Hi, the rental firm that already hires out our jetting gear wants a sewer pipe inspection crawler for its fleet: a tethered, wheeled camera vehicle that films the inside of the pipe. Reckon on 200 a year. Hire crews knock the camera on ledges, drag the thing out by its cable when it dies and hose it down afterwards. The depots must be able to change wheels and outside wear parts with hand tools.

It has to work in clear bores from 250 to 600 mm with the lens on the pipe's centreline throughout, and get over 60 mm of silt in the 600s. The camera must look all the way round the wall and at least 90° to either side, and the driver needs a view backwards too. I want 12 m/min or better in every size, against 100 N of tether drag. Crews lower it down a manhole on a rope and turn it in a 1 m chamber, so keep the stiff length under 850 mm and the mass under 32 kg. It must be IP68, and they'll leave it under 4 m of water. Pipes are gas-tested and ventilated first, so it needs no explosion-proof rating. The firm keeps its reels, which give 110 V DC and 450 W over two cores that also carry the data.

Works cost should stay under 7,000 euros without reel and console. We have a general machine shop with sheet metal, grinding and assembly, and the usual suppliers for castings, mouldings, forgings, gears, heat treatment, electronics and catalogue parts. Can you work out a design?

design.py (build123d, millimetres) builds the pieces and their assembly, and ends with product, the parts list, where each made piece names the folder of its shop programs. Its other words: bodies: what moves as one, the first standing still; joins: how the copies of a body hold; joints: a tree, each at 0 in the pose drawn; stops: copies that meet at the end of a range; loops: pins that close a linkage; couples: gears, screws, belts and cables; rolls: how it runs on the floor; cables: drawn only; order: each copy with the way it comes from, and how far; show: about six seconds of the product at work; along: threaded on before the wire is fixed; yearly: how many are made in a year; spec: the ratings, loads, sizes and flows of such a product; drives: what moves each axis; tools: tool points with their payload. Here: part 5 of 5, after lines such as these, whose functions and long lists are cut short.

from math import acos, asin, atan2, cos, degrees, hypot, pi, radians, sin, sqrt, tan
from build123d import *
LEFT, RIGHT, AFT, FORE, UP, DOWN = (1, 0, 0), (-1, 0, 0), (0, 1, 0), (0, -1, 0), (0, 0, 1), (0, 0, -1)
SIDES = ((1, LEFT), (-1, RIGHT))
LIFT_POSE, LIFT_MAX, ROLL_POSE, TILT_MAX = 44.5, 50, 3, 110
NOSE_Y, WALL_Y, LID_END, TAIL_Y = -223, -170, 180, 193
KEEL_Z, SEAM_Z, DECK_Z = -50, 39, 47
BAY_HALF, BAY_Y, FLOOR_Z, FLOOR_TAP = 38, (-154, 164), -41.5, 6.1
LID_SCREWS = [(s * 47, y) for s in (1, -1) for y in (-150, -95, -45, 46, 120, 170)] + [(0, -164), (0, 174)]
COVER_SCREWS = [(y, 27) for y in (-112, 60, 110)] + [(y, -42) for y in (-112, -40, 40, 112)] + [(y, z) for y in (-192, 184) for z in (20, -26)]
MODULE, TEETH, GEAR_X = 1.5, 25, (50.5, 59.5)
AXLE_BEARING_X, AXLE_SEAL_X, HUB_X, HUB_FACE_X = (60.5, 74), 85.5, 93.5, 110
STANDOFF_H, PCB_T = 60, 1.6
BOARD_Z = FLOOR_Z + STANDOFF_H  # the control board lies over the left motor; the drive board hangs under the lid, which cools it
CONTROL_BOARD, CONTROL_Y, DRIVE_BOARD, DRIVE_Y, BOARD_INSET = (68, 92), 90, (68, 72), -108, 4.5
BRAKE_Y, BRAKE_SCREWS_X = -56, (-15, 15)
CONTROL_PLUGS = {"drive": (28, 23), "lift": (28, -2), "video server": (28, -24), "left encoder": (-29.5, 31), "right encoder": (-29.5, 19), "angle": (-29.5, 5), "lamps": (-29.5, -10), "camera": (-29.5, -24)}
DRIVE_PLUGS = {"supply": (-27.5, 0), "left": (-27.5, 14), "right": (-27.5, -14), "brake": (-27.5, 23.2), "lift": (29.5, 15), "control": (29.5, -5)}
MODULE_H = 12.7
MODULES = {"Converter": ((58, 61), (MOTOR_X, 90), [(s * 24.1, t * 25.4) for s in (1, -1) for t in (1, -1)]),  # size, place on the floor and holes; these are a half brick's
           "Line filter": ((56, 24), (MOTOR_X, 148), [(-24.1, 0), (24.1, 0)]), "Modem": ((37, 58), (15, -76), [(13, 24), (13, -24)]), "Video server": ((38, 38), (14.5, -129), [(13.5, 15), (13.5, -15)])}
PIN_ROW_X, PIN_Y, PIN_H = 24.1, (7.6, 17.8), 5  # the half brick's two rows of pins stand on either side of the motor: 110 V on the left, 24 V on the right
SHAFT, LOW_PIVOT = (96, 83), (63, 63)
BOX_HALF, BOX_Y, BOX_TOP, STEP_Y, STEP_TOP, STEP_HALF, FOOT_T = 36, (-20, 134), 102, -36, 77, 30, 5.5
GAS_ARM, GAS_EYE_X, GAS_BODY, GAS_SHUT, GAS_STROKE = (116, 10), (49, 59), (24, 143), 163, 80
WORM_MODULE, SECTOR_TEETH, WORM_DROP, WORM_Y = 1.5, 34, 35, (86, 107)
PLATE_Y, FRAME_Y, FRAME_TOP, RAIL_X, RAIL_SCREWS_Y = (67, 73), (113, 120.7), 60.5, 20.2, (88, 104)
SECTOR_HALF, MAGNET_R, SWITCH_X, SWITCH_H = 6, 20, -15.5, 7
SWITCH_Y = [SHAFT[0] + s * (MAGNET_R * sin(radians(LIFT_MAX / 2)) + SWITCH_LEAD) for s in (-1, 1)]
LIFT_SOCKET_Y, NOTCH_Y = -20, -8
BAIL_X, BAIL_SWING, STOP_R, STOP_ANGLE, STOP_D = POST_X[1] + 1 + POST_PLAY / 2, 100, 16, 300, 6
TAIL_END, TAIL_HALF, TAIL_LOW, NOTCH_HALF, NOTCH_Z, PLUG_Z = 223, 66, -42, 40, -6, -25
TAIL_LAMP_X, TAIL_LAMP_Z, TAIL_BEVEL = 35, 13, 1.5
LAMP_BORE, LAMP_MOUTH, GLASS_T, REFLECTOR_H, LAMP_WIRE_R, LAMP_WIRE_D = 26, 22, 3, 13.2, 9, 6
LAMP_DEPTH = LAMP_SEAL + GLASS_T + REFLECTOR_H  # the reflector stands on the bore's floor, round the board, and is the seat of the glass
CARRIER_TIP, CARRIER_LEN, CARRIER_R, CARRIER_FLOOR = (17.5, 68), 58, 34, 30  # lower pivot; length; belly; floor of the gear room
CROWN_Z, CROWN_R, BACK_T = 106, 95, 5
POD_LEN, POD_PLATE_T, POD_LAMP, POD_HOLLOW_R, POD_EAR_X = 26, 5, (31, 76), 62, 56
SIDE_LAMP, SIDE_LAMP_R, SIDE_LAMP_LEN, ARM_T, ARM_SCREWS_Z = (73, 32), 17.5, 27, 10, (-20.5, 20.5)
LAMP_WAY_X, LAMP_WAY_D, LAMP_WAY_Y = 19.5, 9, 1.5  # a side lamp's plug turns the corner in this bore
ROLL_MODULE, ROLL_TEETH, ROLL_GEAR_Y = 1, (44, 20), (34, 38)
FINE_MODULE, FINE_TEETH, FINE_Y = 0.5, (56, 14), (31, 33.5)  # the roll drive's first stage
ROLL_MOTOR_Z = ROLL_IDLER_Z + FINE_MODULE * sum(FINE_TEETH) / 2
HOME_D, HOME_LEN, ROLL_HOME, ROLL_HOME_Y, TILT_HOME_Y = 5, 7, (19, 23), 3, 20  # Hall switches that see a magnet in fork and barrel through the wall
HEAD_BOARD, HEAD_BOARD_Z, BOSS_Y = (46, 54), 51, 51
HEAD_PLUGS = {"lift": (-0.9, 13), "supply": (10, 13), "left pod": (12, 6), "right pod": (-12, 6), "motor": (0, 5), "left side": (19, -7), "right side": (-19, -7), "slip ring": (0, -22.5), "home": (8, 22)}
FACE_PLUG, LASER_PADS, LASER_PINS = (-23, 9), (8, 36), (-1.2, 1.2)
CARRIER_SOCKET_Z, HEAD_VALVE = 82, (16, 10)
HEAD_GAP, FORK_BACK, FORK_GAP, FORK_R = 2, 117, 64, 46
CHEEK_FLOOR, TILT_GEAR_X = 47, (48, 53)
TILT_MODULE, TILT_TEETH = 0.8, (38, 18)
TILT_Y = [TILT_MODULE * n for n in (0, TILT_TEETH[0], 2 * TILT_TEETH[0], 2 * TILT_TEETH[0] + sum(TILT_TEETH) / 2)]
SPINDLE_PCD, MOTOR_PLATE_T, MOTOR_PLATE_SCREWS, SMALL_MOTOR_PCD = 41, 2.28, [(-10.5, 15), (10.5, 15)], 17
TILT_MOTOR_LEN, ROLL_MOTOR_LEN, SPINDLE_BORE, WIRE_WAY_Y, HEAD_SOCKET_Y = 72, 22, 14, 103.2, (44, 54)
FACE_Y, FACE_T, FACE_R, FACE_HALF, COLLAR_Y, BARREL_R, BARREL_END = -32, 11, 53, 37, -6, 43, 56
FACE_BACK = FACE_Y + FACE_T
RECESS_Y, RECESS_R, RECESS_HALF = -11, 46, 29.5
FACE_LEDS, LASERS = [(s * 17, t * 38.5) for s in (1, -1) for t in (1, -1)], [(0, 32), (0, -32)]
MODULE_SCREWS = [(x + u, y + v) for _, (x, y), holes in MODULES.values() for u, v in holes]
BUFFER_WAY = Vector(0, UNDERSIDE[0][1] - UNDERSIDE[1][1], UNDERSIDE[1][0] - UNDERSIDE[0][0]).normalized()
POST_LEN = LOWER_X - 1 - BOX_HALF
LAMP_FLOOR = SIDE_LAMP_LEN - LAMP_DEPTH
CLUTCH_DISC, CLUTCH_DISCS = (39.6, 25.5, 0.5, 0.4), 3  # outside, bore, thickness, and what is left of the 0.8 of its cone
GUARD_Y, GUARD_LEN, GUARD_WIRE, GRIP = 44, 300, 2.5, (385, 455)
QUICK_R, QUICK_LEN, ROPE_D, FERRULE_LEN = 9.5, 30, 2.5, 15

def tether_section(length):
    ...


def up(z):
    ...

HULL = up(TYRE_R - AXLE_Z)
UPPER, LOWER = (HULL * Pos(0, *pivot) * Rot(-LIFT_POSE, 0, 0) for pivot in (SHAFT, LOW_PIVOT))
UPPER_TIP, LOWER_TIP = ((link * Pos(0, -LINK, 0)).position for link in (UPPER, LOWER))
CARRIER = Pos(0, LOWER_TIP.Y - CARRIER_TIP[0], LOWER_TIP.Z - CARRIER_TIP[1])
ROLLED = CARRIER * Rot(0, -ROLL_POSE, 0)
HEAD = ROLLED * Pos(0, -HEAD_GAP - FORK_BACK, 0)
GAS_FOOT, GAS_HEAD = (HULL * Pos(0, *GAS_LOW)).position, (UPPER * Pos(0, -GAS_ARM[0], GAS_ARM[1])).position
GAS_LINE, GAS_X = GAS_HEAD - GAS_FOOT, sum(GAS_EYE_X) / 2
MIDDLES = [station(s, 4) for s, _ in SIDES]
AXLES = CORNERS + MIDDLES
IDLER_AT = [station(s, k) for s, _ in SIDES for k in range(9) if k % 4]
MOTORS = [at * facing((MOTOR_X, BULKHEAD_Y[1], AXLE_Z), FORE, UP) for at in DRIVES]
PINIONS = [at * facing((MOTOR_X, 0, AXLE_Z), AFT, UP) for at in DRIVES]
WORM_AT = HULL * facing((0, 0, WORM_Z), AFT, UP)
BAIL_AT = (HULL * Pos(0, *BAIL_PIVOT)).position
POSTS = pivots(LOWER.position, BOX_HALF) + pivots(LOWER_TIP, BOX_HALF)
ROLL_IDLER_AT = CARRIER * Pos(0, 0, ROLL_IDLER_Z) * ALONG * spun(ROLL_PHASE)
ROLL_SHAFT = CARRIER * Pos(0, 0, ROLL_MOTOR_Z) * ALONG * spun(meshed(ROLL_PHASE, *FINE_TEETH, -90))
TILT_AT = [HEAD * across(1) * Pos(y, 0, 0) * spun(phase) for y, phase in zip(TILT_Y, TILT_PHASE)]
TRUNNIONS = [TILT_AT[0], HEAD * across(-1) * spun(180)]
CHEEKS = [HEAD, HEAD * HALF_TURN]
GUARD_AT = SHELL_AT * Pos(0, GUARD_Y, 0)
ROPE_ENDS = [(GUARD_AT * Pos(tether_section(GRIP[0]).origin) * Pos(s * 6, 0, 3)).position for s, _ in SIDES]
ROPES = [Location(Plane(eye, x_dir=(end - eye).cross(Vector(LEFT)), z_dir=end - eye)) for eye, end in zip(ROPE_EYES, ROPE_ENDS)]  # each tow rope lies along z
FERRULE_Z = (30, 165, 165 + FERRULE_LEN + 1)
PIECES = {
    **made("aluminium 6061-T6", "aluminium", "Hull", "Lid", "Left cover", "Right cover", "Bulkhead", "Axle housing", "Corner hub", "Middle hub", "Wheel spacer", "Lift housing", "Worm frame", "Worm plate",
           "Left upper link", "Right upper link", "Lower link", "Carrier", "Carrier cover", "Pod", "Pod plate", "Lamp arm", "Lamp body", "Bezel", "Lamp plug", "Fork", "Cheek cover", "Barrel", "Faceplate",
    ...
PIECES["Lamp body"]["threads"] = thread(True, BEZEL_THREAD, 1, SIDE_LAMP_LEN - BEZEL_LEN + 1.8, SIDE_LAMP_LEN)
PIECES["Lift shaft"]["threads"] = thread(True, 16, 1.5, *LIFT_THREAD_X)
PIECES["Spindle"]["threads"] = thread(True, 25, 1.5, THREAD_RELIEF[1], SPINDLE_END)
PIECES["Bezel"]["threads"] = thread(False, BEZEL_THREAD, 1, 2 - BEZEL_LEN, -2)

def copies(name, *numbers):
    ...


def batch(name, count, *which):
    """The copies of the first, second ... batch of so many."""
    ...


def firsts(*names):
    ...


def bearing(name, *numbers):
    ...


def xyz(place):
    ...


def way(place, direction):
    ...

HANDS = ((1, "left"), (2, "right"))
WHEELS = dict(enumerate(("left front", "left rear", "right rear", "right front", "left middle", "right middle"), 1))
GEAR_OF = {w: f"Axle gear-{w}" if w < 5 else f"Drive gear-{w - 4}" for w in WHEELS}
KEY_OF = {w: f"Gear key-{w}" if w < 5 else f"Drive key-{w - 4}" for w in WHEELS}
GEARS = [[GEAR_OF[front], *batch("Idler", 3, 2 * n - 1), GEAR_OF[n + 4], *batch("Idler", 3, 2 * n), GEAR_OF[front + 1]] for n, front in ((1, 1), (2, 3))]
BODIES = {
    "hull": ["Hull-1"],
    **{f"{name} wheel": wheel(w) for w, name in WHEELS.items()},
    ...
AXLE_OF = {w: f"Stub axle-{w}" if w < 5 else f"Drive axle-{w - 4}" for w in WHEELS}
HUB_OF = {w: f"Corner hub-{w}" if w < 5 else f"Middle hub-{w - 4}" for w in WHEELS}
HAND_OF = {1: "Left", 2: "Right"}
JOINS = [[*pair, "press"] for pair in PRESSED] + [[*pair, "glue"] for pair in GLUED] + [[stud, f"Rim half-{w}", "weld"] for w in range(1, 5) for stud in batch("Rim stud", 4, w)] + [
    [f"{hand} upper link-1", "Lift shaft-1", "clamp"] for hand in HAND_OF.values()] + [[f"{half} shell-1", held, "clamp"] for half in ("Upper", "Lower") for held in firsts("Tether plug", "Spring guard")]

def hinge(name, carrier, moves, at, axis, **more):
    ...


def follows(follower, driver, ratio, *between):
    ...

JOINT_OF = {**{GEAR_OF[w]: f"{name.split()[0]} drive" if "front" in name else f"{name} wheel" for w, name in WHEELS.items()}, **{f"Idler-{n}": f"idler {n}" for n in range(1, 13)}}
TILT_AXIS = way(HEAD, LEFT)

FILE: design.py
GAS_TRAVEL = [round(GAS_SHUT + k * GAS_STROKE - GAS_LINE.length, 2) for k in (0, 1)]
JOINTS = [
    *[hinge(JOINT_OF[GEAR_OF[w]], "hull", f"{name} wheel", AXLES[w - 1] * up(HUB_X), LEFT) for w, name in WHEELS.items()],
    *[hinge(f"idler {n}", "hull", f"idler {n}", at * up(sum(GEAR_X) / 2), LEFT) for n, at in enumerate(IDLER_AT, 1)],
    *[hinge(f"{hand} motor", "hull", f"{hand} motor shaft", MOTORS[n - 1], AFT) for n, hand in HANDS],
    hinge("lift", "hull", "upper links", UPPER, RIGHT, range=[-LIFT_POSE, LIFT_MAX - LIFT_POSE]),
    hinge("worm", "hull", "worm", WORM_AT * up(SHAFT[0]), AFT),
    hinge("carrier pivot", "upper links", "carrier", UPPER_TIP, RIGHT),
    *[joint for (n, hand), (s, _) in zip(HANDS, SIDES) for joint in (
        hinge(f"{hand} lower link", "hull", f"{hand} lower link", POSTS[n - 1] * up(POST_LEN + 4), RIGHT),
        hinge(f"{hand} gas foot", "hull", f"{hand} gas spring", GAS_FOOT + (s * GAS_X, 0, 0), RIGHT),
        {"name": f"{hand} gas stroke", "type": "slide", "on": f"{hand} gas spring", "moves": f"{hand} gas rod", "at": xyz(GAS_FOOT + (s * GAS_X, 0, 0)), "axis": xyz(GAS_LINE.normalized()), "range": GAS_TRAVEL})],
    hinge("head roll", "carrier", "fork", CARRIER, AFT),
    hinge("roll motor", "carrier", "roll pinion", ROLL_SHAFT * up(CARRIER_FLOOR), AFT),
    hinge("roll idler", "carrier", "roll idler", ROLL_IDLER_AT * up(FINE_Y[1]), AFT),
    hinge("head tilt", "fork", "barrel", HEAD, TILT_AXIS, range=[-TILT_MAX, TILT_MAX]),
    *[hinge(name, "fork", moves, at * up(TILT_GEAR_X[0]), TILT_AXIS) for name, moves, at in zip(("tilt idler 1", "tilt idler 2", "tilt motor"), ("tilt idler 1", "tilt idler 2", "tilt pinion"), TILT_AT[1:])],
    hinge("bail", "hull", "bail", BAIL_AT, LEFT, range=[0, BAIL_SWING], after={"lift": -LIFT_POSE}, holds_by="hand")]
LOOPS = [loop for (n, hand), (s, _) in zip(HANDS, SIDES) for loop in (
    {"between": [f"{hand} lower link", "carrier"], "at": xyz(POSTS[n + 1] * up(POST_LEN + 4)), "axis": list(LEFT)},
    {"between": [f"{hand} gas rod", "upper links"], "at": xyz(GAS_HEAD + (s * GAS_X, 0, 0)), "axis": list(LEFT)})]
COUPLES = [
    *[follows(JOINT_OF[gear], JOINT_OF[ahead], -1, gear, ahead) for train in (GEARS[0], GEARS[1][::-1]) for ahead, gear in zip(train, train[1:])],
    *[follows(f"{hand} motor", f"{hand} middle wheel", -1, f"Mitre pinion-{n}", f"Mitre wheel-{n}") for n, hand in HANDS],
    follows("worm", "lift", SECTOR_TEETH, "Worm-1", "Sector-1"),
    follows("roll idler", "head roll", -ROLL_TEETH[0] / ROLL_TEETH[1], "Roll idler-1", "Roll gear-1"),
    follows("roll motor", "roll idler", -FINE_TEETH[0] / FINE_TEETH[1], "Roll pinion-1", "Roll wheel-1"),
    follows("tilt idler 1", "head tilt", -1, "Tilt idler-1", "Tilt gear-1"),
    follows("tilt idler 2", "tilt idler 1", -1, "Tilt idler-2", "Tilt idler-1"),
    follows("tilt motor", "tilt idler 2", -TILT_TEETH[0] / TILT_TEETH[1], "Tilt pinion-1", "Tilt idler-2")]
DRIVEN = [
    *[{"joint": f"{hand} drive", "by": [f"Drive motor-{n}", f"Drive motor shaft-{n}"], "rated": 10, "peak": 15, "speed": 246} for n, hand in HANDS],  # 11.5 N m x 0.87 in gears and seals; the bridge's current limit sets the peak
    {"joint": "lift", "by": firsts("Lift motor", "Lift motor shaft"), "rated": 18, "peak": 28, "speed": 4},  # 2 N m x 34 x 0.42 in the greased, self-locking worm is the peak, where the bridge limits and the clutch slips
    {"joint": "head roll", "by": firsts("Roll motor", "Roll motor shaft"), "rated": 0.7, "peak": 1.1, "speed": 30},  # 0.09 N m x 8.8 x 0.9
    {"joint": "head tilt", "by": firsts("Tilt motor", "Tilt motor shaft"), "rated": 0.75, "peak": 1.2, "speed": 22.7}]


def put(names, source=None, travel=None, **more):
    return {"put": [names] if isinstance(names, str) else names, **({"from": xyz(source), "travel": travel} if source else {}), **more}


def group(name, *steps):
    return {"group": name, "steps": [s for step in steps for s in (step if isinstance(step, list) else [step])]}


def lamp_stack(n, source):
    """Into a bore from its mouth."""
    return [put(f"{name}-{n}", source, 35) for name in ("Grommet", "Lamp board", "Reflector", "Lamp glass", "Lamp O-ring", "Rim O-ring")]


def motor_unit(n):
    toward = (FORE, AFT)[n - 1]
    return [group(f"post {n}", put(f"Pinion post-{n}"), put(bearing("Nose", n), -Vector(toward), 30)),
            group(f"drive {n}", put(f"Bulkhead-{n}"), put(bearing("Pinion", n), toward, 15), put(batch("Post dowel", 2, n), toward, 15),  # all that is pressed goes into the bare bulkhead, flat on the anvil
                  put([f"Drive motor-{n}", f"Drive motor shaft-{n}"], -Vector(toward), 45), put(batch("Drive motor screw", 4, n), toward, 25),
                  put(f"Pinion shim-{n}", toward, 30), put(f"Pinion key-{n}", UP, 10), put(f"Mitre pinion-{n}", toward, 30), put(f"Pinion set screw-{n}", way(PINIONS[n - 1], AFT), 20),
                  put(f"@post {n}", toward, 30), put(batch("Pinion post screw", 2, n), -Vector(toward), 25))]


def side_unit(n):
    out, hand, axles = SIDES[n - 1][1], HAND_OF[n], (2 * n - 1, 2 * n, n + 4)
    inward = -Vector(out)
    steps = [put(f"{hand} cover-1"), put(batch("Idler pin", 6, n), inward, 20)]
    for w in axles:
        side = way(AXLES[w - 1], LEFT)
        steps += [put(f"@axle box {w}", out, 20), put(batch("Housing screw", 6, w), out, 30), put(AXLE_OF[w], out, 90), put(KEY_OF[w], side, 10), put(GEAR_OF[w], inward, 50)]
        steps += [put(f"Axle clip-{w}", -Vector(side), 30)] * (w < 5)
    steps += [put(f"@idler {k}", inward, 20) for k in range(6 * n - 5, 6 * n + 1)] + [
        put(f"@wall bearing {n}", inward, 40), put(f"Mitre shim-{n}", inward, 25),
        put(f"Mitre key-{n}", way(MIDDLES[n - 1], LEFT), 10), put(f"Mitre wheel-{n}", inward, 25), put(f"Mitre set screw-{n}", way(MIDDLES[n - 1], AFT), 15), put(f"Mitre clip-{n}", inward, 10)]
    return [*[group(f"axle box {w}", put(f"Axle housing-{w}"), put(bearing("Axle", 2 * w - 1), inward, 20), put(f"Axle spacer-{w}", out, 30), put(bearing("Axle", 2 * w), out, 30),
                    put(f"Axle seal-{w}", out, 20), put(f"Housing O-ring-{w}", inward, 15)) for w in axles],
            *[group(f"idler {k}", put(f"Idler-{k}"), put(bearing("Idler", k), inward, 15)) for k in range(6 * n - 5, 6 * n + 1)],
            group(f"wall bearing {n}", put(f"Wall ring-{n}"), put(bearing("Wall", n), inward, 15)), group(f"{hand} side", steps)]


def wheel_steps(w):
    out = way(AXLES[w - 1], UP)
    steps = [put(f"Hub key-{w}", way(AXLES[w - 1], LEFT), 10), group(f"cone {w}", put(HUB_OF[w]), put(f"Cone tread-{w}", out, 30)), put(f"@cone {w}", out, 35)]
    if w > 4:
        return steps + [put(f"Hub cap-{w - 4}", out, 10), put(batch("Hub cap screw", 5, w - 4), out, 20), put(f"Cone washer-{w}", out, 10), put(f"Middle axle screw-{w - 4}", out, 25)]
    inward = -Vector(out)
    return steps + [put(f"Cone washer-{w}", out, 10), put(f"Axle screw-{w}", out, 20), put(f"Wheel spacer-{w}", out, 20), put(batch("Spacer screw", 4, w), out, 45),
                    group(f"outer half {w}", put(f"Rim half-{w}"), put(batch("Rim stud", 4, w), inward, 10)),
                    group(f"rim {w}", put([f"{name}-{w}" for name in ("Tyre", "Inner tube", "Tyre valve")]), put(f"@outer half {w}", path=[xyz(Vector(out) * 5.8), way(AXLES[w - 1], (-13, 0, 34))]),
                          put(f"Inner rim half-{w}", inward, 35), put(batch("Stud washer", 4, w), inward, 30), put(batch("Rim nut", 4, w), inward, 30)),
                    put(f"@rim {w}", out, 40), put(batch("Rim washer", 4, w), out, 30), put(batch("Rim spring washer", 4, w), out, 30), put(batch("Rim bolt", 4, w), out, 45)]


def small_motor(axis, n, out, shaft):
    return group(f"{axis} drive", put(f"Motor plate-{n}"), put(firsts(f"{axis} motor", f"{axis} motor shaft"), -Vector(out), 25), put(batch("Head motor screw", 2, n), out, 15),
                 put(f"{axis} pinion-1", out, 20), put(f"{axis} set screw-1", way(shaft, LEFT), 15))


def pivot_screw(washer, screw_copy, out):
    return [put(f"Cone washer-{washer}", out, 10), put(screw_copy, out, 50)]


def trunnion_steps(n, name):
    out = way(TRUNNIONS[n - 1], UP)
    return [group(f"trunnion {n}", put(f"{name}-1"), [put("Tilt stop-1", out, 10)] * (n == 1), put(bearing("Tilt", n), -Vector(out), 30), put(f"Trunnion O-ring-{n}", -Vector(out), 20)), put(f"@trunnion {n}", out, 40)]


def cheek_steps(n):
    return [put(f"Cheek O-ring-{n}", CHEEK_OUT[n], 10), put(f"Cheek cover-{n}", CHEEK_OUT[n], 15), put(batch("Cheek screw", 7, n), CHEEK_OUT[n], 20)]


def side_lamp_steps(n):
    return [put(f"@side lamp {n}", SIDES[n - 1][1], 15), put(batch("Arm screw", 2, n), SIDES[n - 1][1], 20)]


CHEEK_OUT = {n: way(at, LEFT) for n, at in enumerate(CHEEKS, 1)}
ORDER = [
    # the bought modules go on the hull's floor, then each motor with its pinion
    *motor_unit(1), *motor_unit(2),
    put("Hull-1"), put(firsts(*MODULES), UP, 100), put(batch("Module screw", len(MODULE_SCREWS)), UP, 100), put(batch("Standoff", 4), UP, 100),
    *[put(f"@drive {n}", path=[[-0.8 * s, 0, 0], [0, 0, 100]]) for n, (s, _) in enumerate(SIDES, 1)],
    *[step for n, (_, out) in enumerate(SIDES, 1) for step in (
        put(batch("Bulkhead dowel", 2, n), out, 35), put(batch("Bulkhead screw", 2, n), out, 30), *side_unit(n), put(f"Cover O-ring-{n}", out, 10), put(f"@{HAND_OF[n]} side", out, 50),
        put(batch("Cover screw", len(COVER_SCREWS), n), out, 25))],
    put("Gear cover-1", UP, 35), put(batch("Gear cover screw", 4), UP, 35), put("Control board-1", UP, 35), put(batch("Board screw", 4), UP, 35),
    # tail
    put("Socket O-ring-1", AFT, 10), put("Tether socket-1", AFT, 25), put(batch("Socket screw", 4), AFT, 30),
    group("tail", put("Tail block-1"), put(copies("Lamp O-ring", 5, 6, 7), FORE, 35), put(copies("Lamp glass", 5, 6, 7), FORE, 35), put(copies("Reflector", 5, 6), FORE, 35), put(copies("Lamp board", 5, 6), FORE, 20),
          put(batch("Lamp plug", 2) + ["Camera sleeve-1"], FORE, 30), put("Rear camera-1", FORE, 30), put(copies("Grommet", 5, 6), FORE, 15), put("Tail O-ring-1", FORE, 10)),
    put("@tail", AFT, 30), put(batch("Tail screw", 3) + batch("Leg screw", 4), AFT, 45), put("Bail rest-1", UP, 10), put(batch("Rest screw", 2), UP, 25),
    # the lift drive is built on the lid
    group("worm", put("Worm-1"), put(bearing("Worm front", 1), FORE, 15), put(bearing("Worm rear", 1), AFT, 15)),
    group("lift motor", put("Worm plate-1"), put(firsts("Lift motor", "Lift motor shaft"), FORE, 25), put(batch("Lift motor screw", 2), AFT, 25)),
    group("worm drive", put("Worm frame-1"), put("@worm", FORE, 50), put("@lift motor", FORE, 25), put(batch("Worm plate screw", 2), FORE, 20), put("Worm set screw-1", UP, 20)),
    group("lift box", put("Lift housing-1"), put("Lift socket-1", UP, 35), put(firsts("Potentiometer", "Potentiometer rotor"), path=[[-8, 0, 0], [0, 0, -60]]),
          group("sector", put("Sector-1"), put("Magnet-1", RIGHT, 10)), put("@sector", DOWN, 60), put("Lift disc spring-1", DOWN, 60), put("Lift nut-1", DOWN, 60), put("Lift shaft-1", RIGHT, 100),
          *[step for n, (_, out) in enumerate(SIDES, 1) for step in (put(bearing("Lift", n), out, 35), group(f"seal {n}", put(f"Seal flange-{n}"), put(f"Lift seal-{n}", out, 10), put(f"Flange O-ring-{n}", -Vector(out), 10)),
                                                                     put(f"@seal {n}", out, 30), put(batch("Flange screw", 3, n), out, 25))], put("Lift O-ring-1", DOWN, 10)),
    group("deck", put("Lid-1"), put(batch("Frame dowel", 2), UP, 10), put("@worm drive", UP, 30), put(batch("Frame screw", 4), UP, 30), put(batch("Limit switch", 2), UP, 15), put(batch("Switch screw", 2), UP, 35), put("@lift box", UP, 40),
          put(batch("Foot screw", 6) + batch("Long housing screw", 3), UP, 65), put("Deck valve-1", UP, 15),
          put("Heat pad-1", DOWN, 10), put(firsts("Drive board", "Brake resistor"), DOWN, 20), put(batch("Board screw", 10)[4:], DOWN, 20)),
    put("Lid O-ring-1", UP, 20), put("@deck", UP, 40), put(batch("Lid screw", len(LID_SCREWS)), UP, 80),  # its leads are plugged in while it is held 100 over the hull
    # the head
    small_motor("Tilt", 2, CHEEK_OUT[1], TILT_AT[3]),
    group("face", put("Faceplate-1"), put("Window O-ring-1", AFT, 15), put("Window-1", AFT, 15), put("Window ring-1", AFT, 15), put(batch("Lens O-ring", 4), FORE, 15), put(batch("LED lens", 4), FORE, 15),
          put(batch("Laser", 2), AFT, 20), put(batch("Laser O-ring", 2), AFT, 10), put("Face board-1", AFT, 10), put(batch("Face board screw", 4), AFT, 15)),
    group("camera", put("Zoom camera-1"), put("Camera plate-1", FORE, 20), put(batch("Camera screw", 2), FORE, 20)),
    group("barrel", put("Barrel-1"), put("Magnet-3", CHEEK_OUT[2], 10)),

    group("head", put("Fork-1"), put("Magnet-2", AFT, 10), put(["Home switch-2", "Head socket-1"], CHEEK_OUT[2], 15),
          *[put(f"Tilt seal-{n}", out, 20) for n, out in CHEEK_OUT.items()], put("@barrel", FORE, 100), *trunnion_steps(1, "Tilt gear"), *trunnion_steps(2, "Wire trunnion"),
          put(batch("Trunnion set screw", 2), FORE, 25), put("@Tilt drive", CHEEK_OUT[1], 90), put(batch("Motor plate screw", 2, 2), CHEEK_OUT[1], 20),
          put("Tilt idler-1", CHEEK_OUT[1], 15), put("Tilt idler-2", CHEEK_OUT[1], 15), put(batch("Tilt pin", 2), CHEEK_OUT[1], 20),
          cheek_steps(1),  # the right cheek stays open for the slip ring's leads
          put("@camera", FORE, 75), put(copies("Camera screw", 3, 4, 5, 6), FORE, 25), put("Face O-ring-1", FORE, 10), put("@face", FORE, 15), put(batch("Face screw", 12), FORE, 20),
          put("Spindle O-ring-1", AFT, 15), put("Spindle-1", AFT, 15), put(batch("Spindle screw", 4), AFT, 20)),
    # the carrier
    small_motor("Roll", 1, AFT, ROLL_SHAFT), group("roll idler", put("Roll idler-1"), put("Roll wheel-1", FORE, 10)),
    group("pod", put("Pod-1"), lamp_stack(1, FORE), lamp_stack(2, FORE), put("Pod plate-1", FORE, 10), put(batch("Pod screw", 7), FORE, 15), put("Pod O-ring-1", AFT, 10)),
    *[group(f"side lamp {n}", put(f"Lamp body-{n}"), lamp_stack(n + 2, FORE), put(f"Bezel-{n}", FORE, 15), put([f"Arm O-ring-{n}", f"Small O-ring-{n}"], AFT, 10), put(f"Lamp arm-{n}", AFT, 10),
            put(f"Lamp screw-{n}", AFT, 30), put(f"Wire O-ring-{n}", -Vector(out), 10)) for n, (_, out) in enumerate(SIDES, 1)],
    group("slip ring", put(firsts("Slip ring", "Slip ring rotor")), put("Rotor sleeve-1", FORE, 10)),
    group("back", put("Carrier cover-1"), put(["Lift socket-2", "Head valve-1"], AFT, 15), put(batch("Slip ring pin", 2), FORE, 15), put("Head board-1", FORE, 10), put(batch("Head board screw", 4), FORE, 15)),
    group("carrier", put("Carrier-1"), put(bearing("Roll", 1), FORE, 20), put("Roll seal-1", FORE, 15), put(batch("Pod dowel", 2), FORE, 15), put("@pod", FORE, 10), put(batch("Pod bolt", 2), AFT, 70),
          side_lamp_steps(1), put("Home switch-1", AFT, 60), put("@head", FORE, 60), put("Roll spacer-1", AFT, 50), put(bearing("Roll", 2), AFT, 45), put("Roll key-1", way(ROLLED, LEFT), 6),
          put("@Roll drive", AFT, 60), put(batch("Motor plate screw", 2, 1), AFT, 40), put("Clutch hub-1", AFT, 35), put("@roll idler", AFT, 35), put("Roll pin-1", AFT, 40), put("Roll gear-1", AFT, 35),
          put("Clutch plate-1", AFT, 25), [put(spring, AFT, 25) for spring in batch("Clutch spring", CLUTCH_DISCS)], put("Lock nut-1", AFT, 25),
          put("@slip ring", AFT, 45), put("Head plug-1", AFT, 8), cheek_steps(2),  # the rotor's leads go ahead of it, with their plug, down the spindle and out at the right cheek
          side_lamp_steps(2), put("Carrier O-ring-1", AFT, 10), put("@back", AFT, 45), put(batch("Back screw", 8), AFT, 15)),  # the cover comes last, with every plug on its board
    # links, with the lift raised
    *[step for n, (_, out) in enumerate(SIDES, 1) for step in (
        group(f"upper link {n}", put(f"{HAND_OF[n]} upper link-1"), put(f"Bush-{n + 4}", -Vector(out), 15), put(f"Lift buffer-{n}", way(UPPER, BUFFER_WAY), 10)),
        put(f"@upper link {n}", out, 25), put(f"Clamp screw-{n}", way(UPPER, UP), 25),
        *pivot_screw(n + 6, f"Root screw-{n}", out))],
    put("@carrier", FORE, 120),
    *[step for n, (_, out) in enumerate(SIDES, 1) for step in (
        put(f"Pivot sleeve-{n}", out, 15), *pivot_screw(n + 12, f"Short pivot screw-{n}", out), put(copies("Eye post", n, n + 2), out, 10), put([f"Gas spring-{n}", f"Gas spring rod-{n}"], out, 20),
        *pivot_screw(n + 16, f"Eye screw-{n}", out), *pivot_screw(n + 18, f"Eye screw-{n + 2}", out), put(copies("Pivot post", n, n + 2), out, 10),
        group(f"lower link {n}", put(f"Lower link-{n}"), put(copies("Bush", n, n + 2), -Vector(out), 15)), put(f"@lower link {n}", out, 15),
        *pivot_screw(n + 8, f"Long pivot screw-{n}", out), *pivot_screw(n + 10, f"Long pivot screw-{n + 2}", out),
        # bail
        group(f"bail post {n}", put(f"{HAND_OF[n]} bail post-1"), put(f"Stop pin-{n}", out, 15)), put(f"@bail post {n}", out, 10), put(batch("Post screw", 2, n), out, 30),
        group(f"bail arm {n}", put(f"Bail arm-{n}"), put(f"Bush-{n + 6}", -Vector(out), 15)), put(f"@bail arm {n}", out, 15), put(f"Pivot sleeve-{n + 2}", out, 15), *pivot_screw(n + 14, f"Short pivot screw-{n + 2}", out))],
    group("bow", put("Bail bow-1"), put("Bail bar-1", DOWN, 10), put(batch("Bar screw", 2), DOWN, 15)), put("@bow", UP, 15), put(batch("Bow screw", 6), UP, 20),
    put(firsts("Lift plug"), UP, 20), put(firsts("Carrier plug"), AFT, 20),
    # hoop, wheels and tether
    put(firsts("Left bracket", "Right bracket"), FORE, 15), put(batch("Bracket screw", 4), FORE, 25), put("Hoop-1", DOWN, 15), put(batch("Hoop screw", 4), UP, 25),
    put(batch("Quick link", 2), AFT, 20), put(batch("Tow screw", 2), DOWN, 45), put(batch("Ferrule", 6), UP, 20),
    *[step for w in (5, 6, 1, 2, 3, 4) for step in wheel_steps(w)],  # a wheel goes on and off whole and inflated, by its four bolts; the nuts that open its rim lie behind it
    put("Tether plug-1", AFT, 20), put("Lower shell-1", DOWN, 25), put("Spring guard-1", UP, 25), put("Upper shell-1", UP, 25), put(batch("Shell screw", 4), UP, 30)]


def cable(d, colour, *runs):
    """Each run is a body, a frame, and points in that frame."""
    points = [(body, (at * Pos(p)).position) for body, at, *way_points in runs for p in way_points]
    heading = lambda k: (points[min(k + 1, len(points) - 1)][1] - points[max(k - 1, 0)][1]).normalized()
    return {"d": d, "finish": f"{colour} rubber", "through": [[body, xyz(p), xyz(heading(k))] for k, (body, p) in enumerate(points)]}


def leads(d, apart, body, at, *points, pins=None, row=AFT, last=2, colours=("red", "black")):
    """The leads of a motor, sensor or lamp, side by side. pins: where they end in a plug that lies along row; they lie so at their last points."""
    frames = [at * Pos(Vector(apart) * 1.3 * d * ((len(colours) - 1) / 2 - k)) for k in range(len(colours))]
    ends = [at * Pos(Vector(row) * pin) for pin in pins] if pins else frames
    return [cable(d, colour, (body, beside, *points[:-last]), (body, end, *points[-last:])) for colour, beside, end in zip(colours, frames, ends)]


def to_control(name, height=7):
    """Down into a plug on the control board."""
    x, y = CONTROL_PLUGS[name]
    return [(-x, CONTROL_Y - y, BOARD_Z + PCB_T + z) for z in (height, 0)]


def to_drive(name, height=15):
    """Up into a plug on the drive board."""
    x, y = DRIVE_PLUGS[name]
    return [(-x, DRIVE_Y + y, SEAM_Z - PCB_T - z) for z in (height, 0)]


def converter_pin(row, end):
    return Vector(*MODULES["Converter"][1], MODULE_TOP + PIN_H) + (row * PIN_ROW_X, end * PIN_Y[1], 0)


def supply_lead(end, k):
    """One of the two leads on each of the converter's output pins, to its contact in the drive board's plug."""
    pin, x, z, contact = converter_pin(-1, end), 2.5 * k - 1.25, 1.3 * end, Vector(0, 4 * end + 4 * k - 2, 0)
    rise = [(pin.X + x - 1.5, 98, -5), (x - 22.5, 70, 8)] if end > 0 else [(pin.X + x - 1.5, 64, -4)]
    return in_hull(2, "red" if end > 0 else "black", pin + (x, 0, 0), pin + (x, -1, 6), *rise, (x - 23, 48, 9 + z), (x - 24, 32, 21 + z), (x - 19, 16, 26 + z), (x + 18, -14, 26 + z), (x + 24, -33, 21 + z),
                   (x + 27, -54, 5 + z), (x + 27.5, -86, 3 + z), Vector(to_drive("supply", 27)[0]) + contact + (0, 5, 0), *[Vector(p) + contact for p in to_drive("supply")])


def sense_strap(end):
    """From one of the converter's output pins to the sense pin beside it."""
    pin, step = converter_pin(-1, end) - (0, 0, 2), Vector(0, end * (PIN_Y[0] - PIN_Y[1]), 0)
    return in_hull(1.1, "red" if end > 0 else "black", pin, pin + step / 2, pin + step)


def tow_rope(at, end):
    """An eye through the quick link, and a long one to the grip on the tether."""
    near, far, last, half = *FERRULE_Z[:2], FERRULE_Z[2] + FERRULE_LEN, ROPE_D / 2
    length = (end - at.position).length
    eye = [(half, 0, near + FERRULE_LEN), (half, 0, near), (half, 0, near - 3), (6.5, 0, 9), (6, 0, 0), (0, 0, -3.9), (-6, 0, 0), (-6.5, 0, 9), (-half, 0, near - 3), (-half, 0, near)]
    runs = [eye + [(-half, 0, z) for z in (near + FERRULE_LEN, far, last, length)], [(half, 0, z) for z in (far, last, length)]]
    return [dict(cable(ROPE_D, "grey", ("hull", at, *run)), finish="stainless steel") for run in runs]


def to_head_board(name):
    x, z = HEAD_PLUGS[name]
    return [(x, BOSS_Y - PCB_T - gap, HEAD_BOARD_Z + z) for gap in (5, 0)]


def to_face_board(z):
    """From the trunnion in a loop beside the camera, to a contact of the face board's plug."""
    x, y, middle = -19.5, 12, 4.9
    back = 2 * middle - z
    return [(x, 4, z), (x, y, z), (x, y + 4.2 - z, middle), (x, y, back), (x, 4, back), (x, RECESS_Y, back), (FACE_PLUG[0], FACE_BACK + PCB_T, back)]


def slip_ring_way(s):
    """In a loop under the carrier's cover, and up into the plug behind the head board."""
    loop = [(s * x, BOSS_Y + 3.5, z) for x, z in ((8, -3), (16, -3), (21, 4), (17, 13), (8, 17))]
    return [(s * 3, BOSS_Y - 1, 0), *loop, (s * 3, BOSS_Y + 2, 21), (s * 1.5, BOSS_Y + 1.5, HEAD_BOARD_Z + HEAD_PLUGS["slip ring"][1] - 3)]


def in_hull(d, colour, *points):
    return cable(d, colour, ("hull", HULL, *points))


def in_carrier(d, colour, *points):
    return cable(d, colour, ("carrier", CARRIER, *points))


MODULE_TOP, ROTOR_Y, LAMP_WIRE_X = FLOOR_Z + MODULE_H, FORK_BACK + HEAD_GAP + 22, TAIL_LAMP_X - LAMP_WIRE_R
SENSOR_LEADS, MOTOR_PINS, SIDE_WIRE_X = ("red", "black", "white"), (-2, 2), SIDE_LAMP[0] - LAMP_WIRE_R
PLUG_X, TILT_MOTOR_END = -CHEEK_FLOOR - 2.75, CHEEK_FLOOR - MOTOR_PLATE_T - TILT_MOTOR_LEN
GH_PITCH = 1.25  # of the head board's JST GH plugs
LAMP_PINS, ROLL_MOTOR_PINS = (-GH_PITCH / 2, GH_PITCH / 2), (-2.5 * GH_PITCH, -1.5 * GH_PITCH)
FACE_LEADS = ("red", "black", "white")  # 5 V, the lamps' return and the lasers' return
ROLL_LOOP = [(1, 13, 69), (1.5, 21, 73), (1.5, 28, 80), (-1, 21, 87), (-3.5, 14, 81), (-3.5, 20, 74.5), (-3, 30, 72.5), (-2.5, 37, 64)]
POD_LOOP = [(21, 21, 80), (14, 28, 82), (7, 21, 82), (14, 14.5, 80), (20.5, 21, 75), (17, 30, 72), (14, 38, 64)]
SIDE_LOOP = [(21.5, 32.5, 37), (22.5, 32, 58), (22.5, 36.5, 62.5), (22, 41, 58), (20, 40.5, 48)]
CAMERA_WAY = [(-19.3, 5, -3), (-19.5, 20, -6), (-19.5, 33, -6), (-17, 40, -6)]
# Rails
#   110 V DC, 3.6 A at the drives' peak: from the reel, which holds its fuse, by the two-core tether and the line filter to the converter; the modem lies on the line ahead of the filter.
#     It floats, and the reel watches its insulation, so the hull needs no earth. The stop button on the reel cuts it, and with it every drive.
#   24 V, 21 A, for a peak of 2 x 5.4 + 0.5 + 3 = 14.3 A: from the converter's pins, soldered and sleeved, to the drive board on two pairs of 10 A contacts, on through a resettable fuse
#     to the control board (3 A), and through another up the lift cable to the head board (1.5 A).
#     Each of the converter's sense pins is strapped to its output pin. Its trim pin stays open, for 24 V, and so does its on/off pin, for on; its case lies on the hull.
#     The converter takes nothing back. When the motors brake, or the dead crawler is hauled out, a chopper on the drive board, fed by the rail itself, switches the brake resistor on
#     at 26.6 V: it takes 5.7 A, 150 W, into the lid. A suppressor diode clips what is faster.
#   12 V, 3 A, and 5 V, 1 A: step-down converters on control and head board, for modem, video server, cameras, lamps, head motors and logic.
# Drives
#   Drive motors, 3.7 A each, limited to 5.4 A: two DRV8873 on the drive board, cooled by the lid through filled vias and a gap pad. Their Hall encoders go to the control board.
#   Lift motor, 0.5 A, limited to 0.53 A: a DRV8871 on the drive board. The potentiometer and both Hall limit switches go to the control board. The worm is its brake.
#   Roll and tilt motor, 0.4 A each at most: two DRV8871 on the head board, which reads both channels of their encoders, and a home switch behind each clutch, at power-up and after a knock.
#     The leads of the tilt motor, its encoder and its home switch pass the head plug and the slip ring.
# Sensors, lamps and data
#   Zoom camera, face lamps and lasers: head board, slip ring, head plug, hollow trunnion. Pod and side lamps: switched on the head board. Tail lamps and rear camera: control board.
# The video server joins the zoom camera's Ethernet, which the modem puts on the tether's two cores.
#   Hull and head are each filled with dry air to 0.5 bar at their valve; a pressure sensor on the control board and one on the head board show a leak. The control board has the inclinometer.
#   The bus between control and head board runs outside, in the lift cable: it has a TVS array at its socket on either board. Its transceivers are fail-safe: they read the idle, terminated pair as high.
# Sockets on one board that take the same plug have the same pin-out; the tail lamps, the brake resistor and the head's data lead each have a plug that fits nowhere else on their board.
# Every lead between hull and lid has the slack to lift the lid by 100.
# The leads in carrier and barrel lie in loops, clear of the gears, and are plugged in with the cover, camera or faceplate held 35 off
CABLES = [
    cable(8, "orange", ("hull", GUARD_AT, *[tether_section(length).origin for length in (490, *GRIP[::-1], *range(GUARD_LEN + 60, -1, -30))]), ("hull", HULL, (0, TAIL_Y + 26, PLUG_Z))),
    dict(cable(11, "grey", ("hull", GUARD_AT, *[tether_section(length).origin for length in GRIP])), finish="stainless steel"),
    *[run for at, end in zip(ROPES, ROPE_ENDS) for run in tow_rope(at, end)],
    cable(7, "black", ("hull", HULL, (0, LIFT_SOCKET_Y, STEP_TOP + 32), (0, LIFT_SOCKET_Y + 3, STEP_TOP + 46)), ("upper links", UPPER, (0, -125, 58), (0, -190, 68)),  # slack for the whole lift
          ("carrier", CARRIER, (0, CARRIER_LEN + 50, CARRIER_SOCKET_Z), (0, CARRIER_LEN + BACK_T + 32, CARRIER_SOCKET_Z))),
    *leads(1.8, LEFT, "hull", HULL, (4, TAIL_Y - 16, -21), (4, 165, -20), (4, 157, -22), (4, 153, MODULE_TOP)),
    in_hull(1.8, "red", (21, 146, MODULE_TOP), (21.5, 143, -22), (24, 132, -18), (27.5, 116, -16), converter_pin(1, 1) + (0, 1.5, 4), converter_pin(1, 1)),
    in_hull(1.8, "black", (24, 152, MODULE_TOP), (26, 150, -21), (35, 137, -16), (35, 110, -15), (31, 84, -14.5), converter_pin(1, -1) + (0, 1.5, 4), converter_pin(1, -1)),
    in_hull(2, "blue", (-4, TAIL_Y - 16, -21), (-5, 163, -20), (-24, 154, -16), (-35.3, 138, -13), (-35.3, 115, -12), (-35.3, 60, -2), (-35.3, 36, 15), (-32, 20, 23), (-22, 5, 23), (18, -22, 23), (31, -36, 13),
            (32, -52, -10), (29, -62, -21), (27, -64, MODULE_TOP)),
    *[supply_lead(end, k) for end in (1, -1) for k in (0, 1)],
    *[sense_strap(end) for end in (1, -1)],
    *leads(1.8, LEFT, "hull", HULL, (0, 143, 10.5), (-2, 143, 22), (-7, 134, 31), (-9, 100, 31), (-9, 40, 29), (4, -20, 30), (20, -46, 21), (26, -66, 11), (27.5, -86, 12), *to_drive("left"), pins=MOTOR_PINS),
    *leads(1.8, LEFT, "hull", HULL, (-8, -143, 10.5), (-5, -142, 19), (8, -138, 21), (20, -130, 12), (22, -112, -12), (23, -84, -19), (29, -70, -14), (34, -82, -7), (34, -108, -5), (29, -120, 6), *to_drive("right"), pins=MOTOR_PINS),
    *leads(1.8, LEFT, "hull", HULL, (4, BRAKE_Y - 6, SEAM_Z - 12), (6, BRAKE_Y - 8, 20), (15, -73, 14.5), (23, -81, 13), *to_drive("brake", 20), pins=(2.75, -2.75), row=LEFT),
    in_hull(2, "grey", (9, 143, 10.2), (11, 143, 22), (15, 134, 31), (16, 90, 31), (21, 66, 33), *to_control("left encoder")),
    in_hull(2, "grey", (1, -143, 10.2), (2, -141, 19), (3, -128, 23), (1, -70, 23), (2, -35, 24), (13, 30, 25), (16, 55, 33), (23, 67, 35.5), *to_control("right encoder")),
    *leads(1.4, LEFT, "hull", HULL, (5, -19, 45), (5, -24, 42), (1, -28, 34), (-20, -42, 31), (-27, -68, 22), (-29.5, -86, 18), *to_drive("lift", 12), pins=(-1.25, 1.25)),
    in_hull(2.5, "black", *to_drive("control", 10)[::-1], (-30, -110, 12), (-31, -98, -10), (-31, -76, -12), (-31, -58, 12), (-30, -42, 25), (-30, 0, 31), (-26, 45, 33), (-26, 59, 35.5), *to_control("drive")),
    in_hull(3, "black", (0, LIFT_SOCKET_Y - 2, STEP_TOP - 5), (0, -23.5, 55), (-1, -23.5, 40), (-5, -31, 28), (-13, -46, 24), (-17, -64, 24), (-26, -69, 28), (-34.5, -58, 33), (-33, -30, 35), (-19, 30, 33), (-18, 66, 32),
            (-21, 83, 35.5), *to_control("lift")),
    in_hull(2.5, "blue", (20, -120, MODULE_TOP), (22, -117, -20), (33, -102, -18), (35.5, -70, -19), (35.5, -50, -4), (35, -33, 19), (28, -16, 30), (10, 4, 30), (-12, 34, 31), (-13, 60, 31), (-14, 95, 31), (-21, 110, 35),
            *to_control("video server")),
    in_hull(2.5, "blue", (10, -110, -35), (10, -107.5, -35), (10, -105, -35)),  # video server to modem: Ethernet and 12 V
    *leads(0.9, LEFT, "hull", HULL, (21, SHAFT[0] - 12.5, SHAFT[1]), (21, 60, 82), (21, 15, 62), (20, -2, 47), (20, 2, 35), (21, 40, 35), (26, 77, 35), *to_control("angle"), pins=(5, 3, 1), colours=SENSOR_LEADS),
    *[lead for y, x, z, loop, pin in zip(SWITCH_Y, (-14, -17), (71, 73), (-8, 2), (-3, -1)) for lead in leads(
        0.9, LEFT, "hull", HULL, (-10.5, y, FRAME_TOP + SWITCH_H), (-11, y - 4, z - 0.5), (-13.5, 74, z), (x, 60, z), (x - 4, 15, 60), (-19, loop, 47), (-17, loop + 2, 34), (0, loop + 30, 28), (16, 58, 31), (23, 76 - pin, 35),
        *to_control("angle"), pins=(-5, 3, pin), colours=SENSOR_LEADS)],
    *[lead for s, _ in SIDES for lead in leads(1.1, (0, 0, -s), "hull", HULL, *[(s * LAMP_WIRE_X, y, TAIL_LAMP_Z) for y in (TAIL_END - 3 - LAMP_DEPTH, BAY_Y[1], BAY_Y[1] - 5)], (s * 21 + 2, 147, 22), (s * 9 + 13, 134, 34), (s * 1.5 + 23, 110, 35),
                                               *to_control("lamps"), pins=(2.5 * s + 1.25, 2.5 * s - 1.25))],
    in_hull(2, "black", (0, TAIL_Y, TAIL_LAMP_Z), (0, BAY_Y[1], TAIL_LAMP_Z), (1, 158, 14), (12, 149, 22), (24, 134, 30), (28, 122, 33), *to_control("camera")),
    in_carrier(2.5, "grey", (-2, CARRIER_LEN, CARRIER_SOCKET_Z), (-2, 47, CARRIER_SOCKET_Z), (-3, 38, 73), *to_head_board("lift")),
    *leads(1.4, LEFT, "carrier", CARRIER, (2, CARRIER_LEN, CARRIER_SOCKET_Z), (3, 47, CARRIER_SOCKET_Z), (8, 38, 73), *to_head_board("supply")),
    *leads(1.1, RIGHT, "carrier", CARRIER, (0, 10, ROLL_MOTOR_Z + 12.7), *ROLL_LOOP, *to_head_board("motor"), pins=ROLL_MOTOR_PINS, row=LEFT),
    in_carrier(1.4, "grey", (2.2, 10, ROLL_MOTOR_Z + 12.5), *[(x + 2.2, y, z) for x, y, z in ROLL_LOOP], *[(GH_PITCH, y, z) for _, y, z in to_head_board("motor")]),  # roll encoder
    *leads(0.9, RIGHT, "carrier", CARRIER, *[(ROLL_HOME[0], y, ROLL_HOME[1]) for y in (ROLL_HOME_Y + HOME_LEN, 20, 31)], (20, 38, 34), (19, 37, 58), (19, 33.5, 77), (15, 36.5, 82), (11, 40, 78), *to_head_board("home"),
           colours=SENSOR_LEADS),
    in_carrier(2, "grey", *slip_ring_way(-1)),
    *leads(0.8, (-1, 1, 0), "carrier", CARRIER, *slip_ring_way(1), pins=(1, 0, -1), row=LEFT, colours=FACE_LEADS),
    *[lead for (_, hand), (s, _) in zip(HANDS, SIDES) for lead in (
        *leads(1.1, (0, 0, s), "carrier", CARRIER, *[(s * (POD_LAMP[0] - LAMP_WIRE_R), y, POD_LAMP[1]) for y in (LAMP_DEPTH - POD_LEN, 10)], *[(s * x, y, z) for x, y, z in POD_LOOP], *to_head_board(f"{hand} pod"),
               pins=LAMP_PINS, row=LEFT),
        *leads(0.9, (0, 0, s), "carrier", CARRIER, *[(s * x, y, SIDE_LAMP[1]) for x, y in ((SIDE_WIRE_X, -LAMP_FLOOR), (SIDE_WIRE_X, 1.5), (SIDE_WIRE_X - 3.5, 5), (LAMP_WAY_X + 4, 5), (LAMP_WAY_X, 9), (LAMP_WAY_X, 28))],
               *[(s * x, y, z) for x, y, z in SIDE_LOOP], *to_head_board(f"{hand} side"), pins=LAMP_PINS, row=LEFT, last=len(SIDE_LOOP) + 2))],
    *[cable(d, colour, ("fork", HEAD, (0, ROTOR_Y, z / 2), (0, 112, z), (-9, WIRE_WAY_Y, z), (-42, WIRE_WAY_Y, z), (-50.5, 95, z), (PLUG_X, 70, z), (PLUG_X, HEAD_SOCKET_Y[1] + 2, z)))
      for d, colour, z in ((2, "grey", -1.2), (0.8, "red", 0.6), (0.8, "black", 1.6), (0.8, "white", 2.6))],  # slip ring to head plug
    *[cable(d, colour, ("fork", HEAD, (TILT_MOTOR_END, TILT_Y[3], z), (-43, TILT_Y[3] - 1, z), (-50.5, 74, z + 3), (PLUG_X, 56, z + 6), (PLUG_X, HEAD_SOCKET_Y[0] + z, 7)))
      for d, colour, z in ((1.1, "red", 4), (1.1, "black", 5.5), (1.4, "grey", 7.2))],  # tilt motor and its encoder
    *leads(0.8, UP, "fork", HEAD, (-CHEEK_FLOOR + 0.5, TILT_HOME_Y, 0), (-49, TILT_HOME_Y + 3, -1.5), (PLUG_X, 34, -4.5), (PLUG_X, HEAD_SOCKET_Y[0], -4.5), colours=SENSOR_LEADS),
    *[cable(d, colour, ("fork", HEAD, (PLUG_X, HEAD_SOCKET_Y[0], z), (-52, 30, z), (-52.3, 20, z), (-52, 5, z), (-46.5, 0, z)), ("barrel", HEAD, (-23.5, 0, z), *end))
      for d, colour, z, end in [(1.4, "grey", -1.5, CAMERA_WAY)] + [(0.8, colour, z, to_face_board(z)) for colour, z in zip(FACE_LEADS, (-0.2, 0.8, 1.8))]],
    *[lead for _, z in LASERS for lead in leads(0.6, UP, "barrel", HEAD, (0, FACE_Y + 14.3, z), (2, -15.5, z * 1.03), (6, -15.5, z * 1.1), (LASER_PADS[0], FACE_BACK + PCB_T, z / abs(z) * LASER_PADS[1]), pins=LASER_PINS, row=LEFT)]]

product = {
    "name": "Sewer pipe inspection crawler",
    "yearly": 200,
    "pieces": PIECES,
    "bodies": BODIES,
    "joins": JOINS,
    "joints": JOINTS,
    "loops": LOOPS,
    "couples": COUPLES,
    # The controller ends the tilt's range; the stop pin meets the cheek cover 5 degrees beyond it.
    "stops": [{"joint": "lift", "at": -LIFT_POSE, "between": firsts("Lift buffer", "Hull")},
              {"joint": "bail", "at": 0, "between": firsts("Bail bar", "Bail rest")}, {"joint": "bail", "at": BAIL_SWING, "between": firsts("Bail arm", "Stop pin")}],
    "drives": DRIVEN,
    "tools": [{"on": "Window-1", "at": xyz(HEAD * Pos(0, FACE_Y, 0)), "payload_kg": 0}],  # the lift carries only its head and lamps
    "rolls": {"along": list(FORE), "wheels": [[JOINT_OF[GEAR_OF[w]], f"Tyre-{w}"] for w in range(1, 5)]},
    "cables": CABLES,
    "order": ORDER,
    "show": [{"move": {"lift": -LIFT_POSE}, "seconds": 1}, {"light": True, "seconds": 0.3}, {"move": {"roll": 300}, "seconds": 1.2}, {"move": {"lift": 0}, "seconds": 1},
             {"move": {"head tilt": 90}, "seconds": 0.7}, {"move": {"head roll": 360}, "seconds": 1.6}, {"move": {"head tilt": 0}, "seconds": 0.6}],
    "spec": {"grams": 25000, "volts": 110, "watts": 450, "ip": 68}}
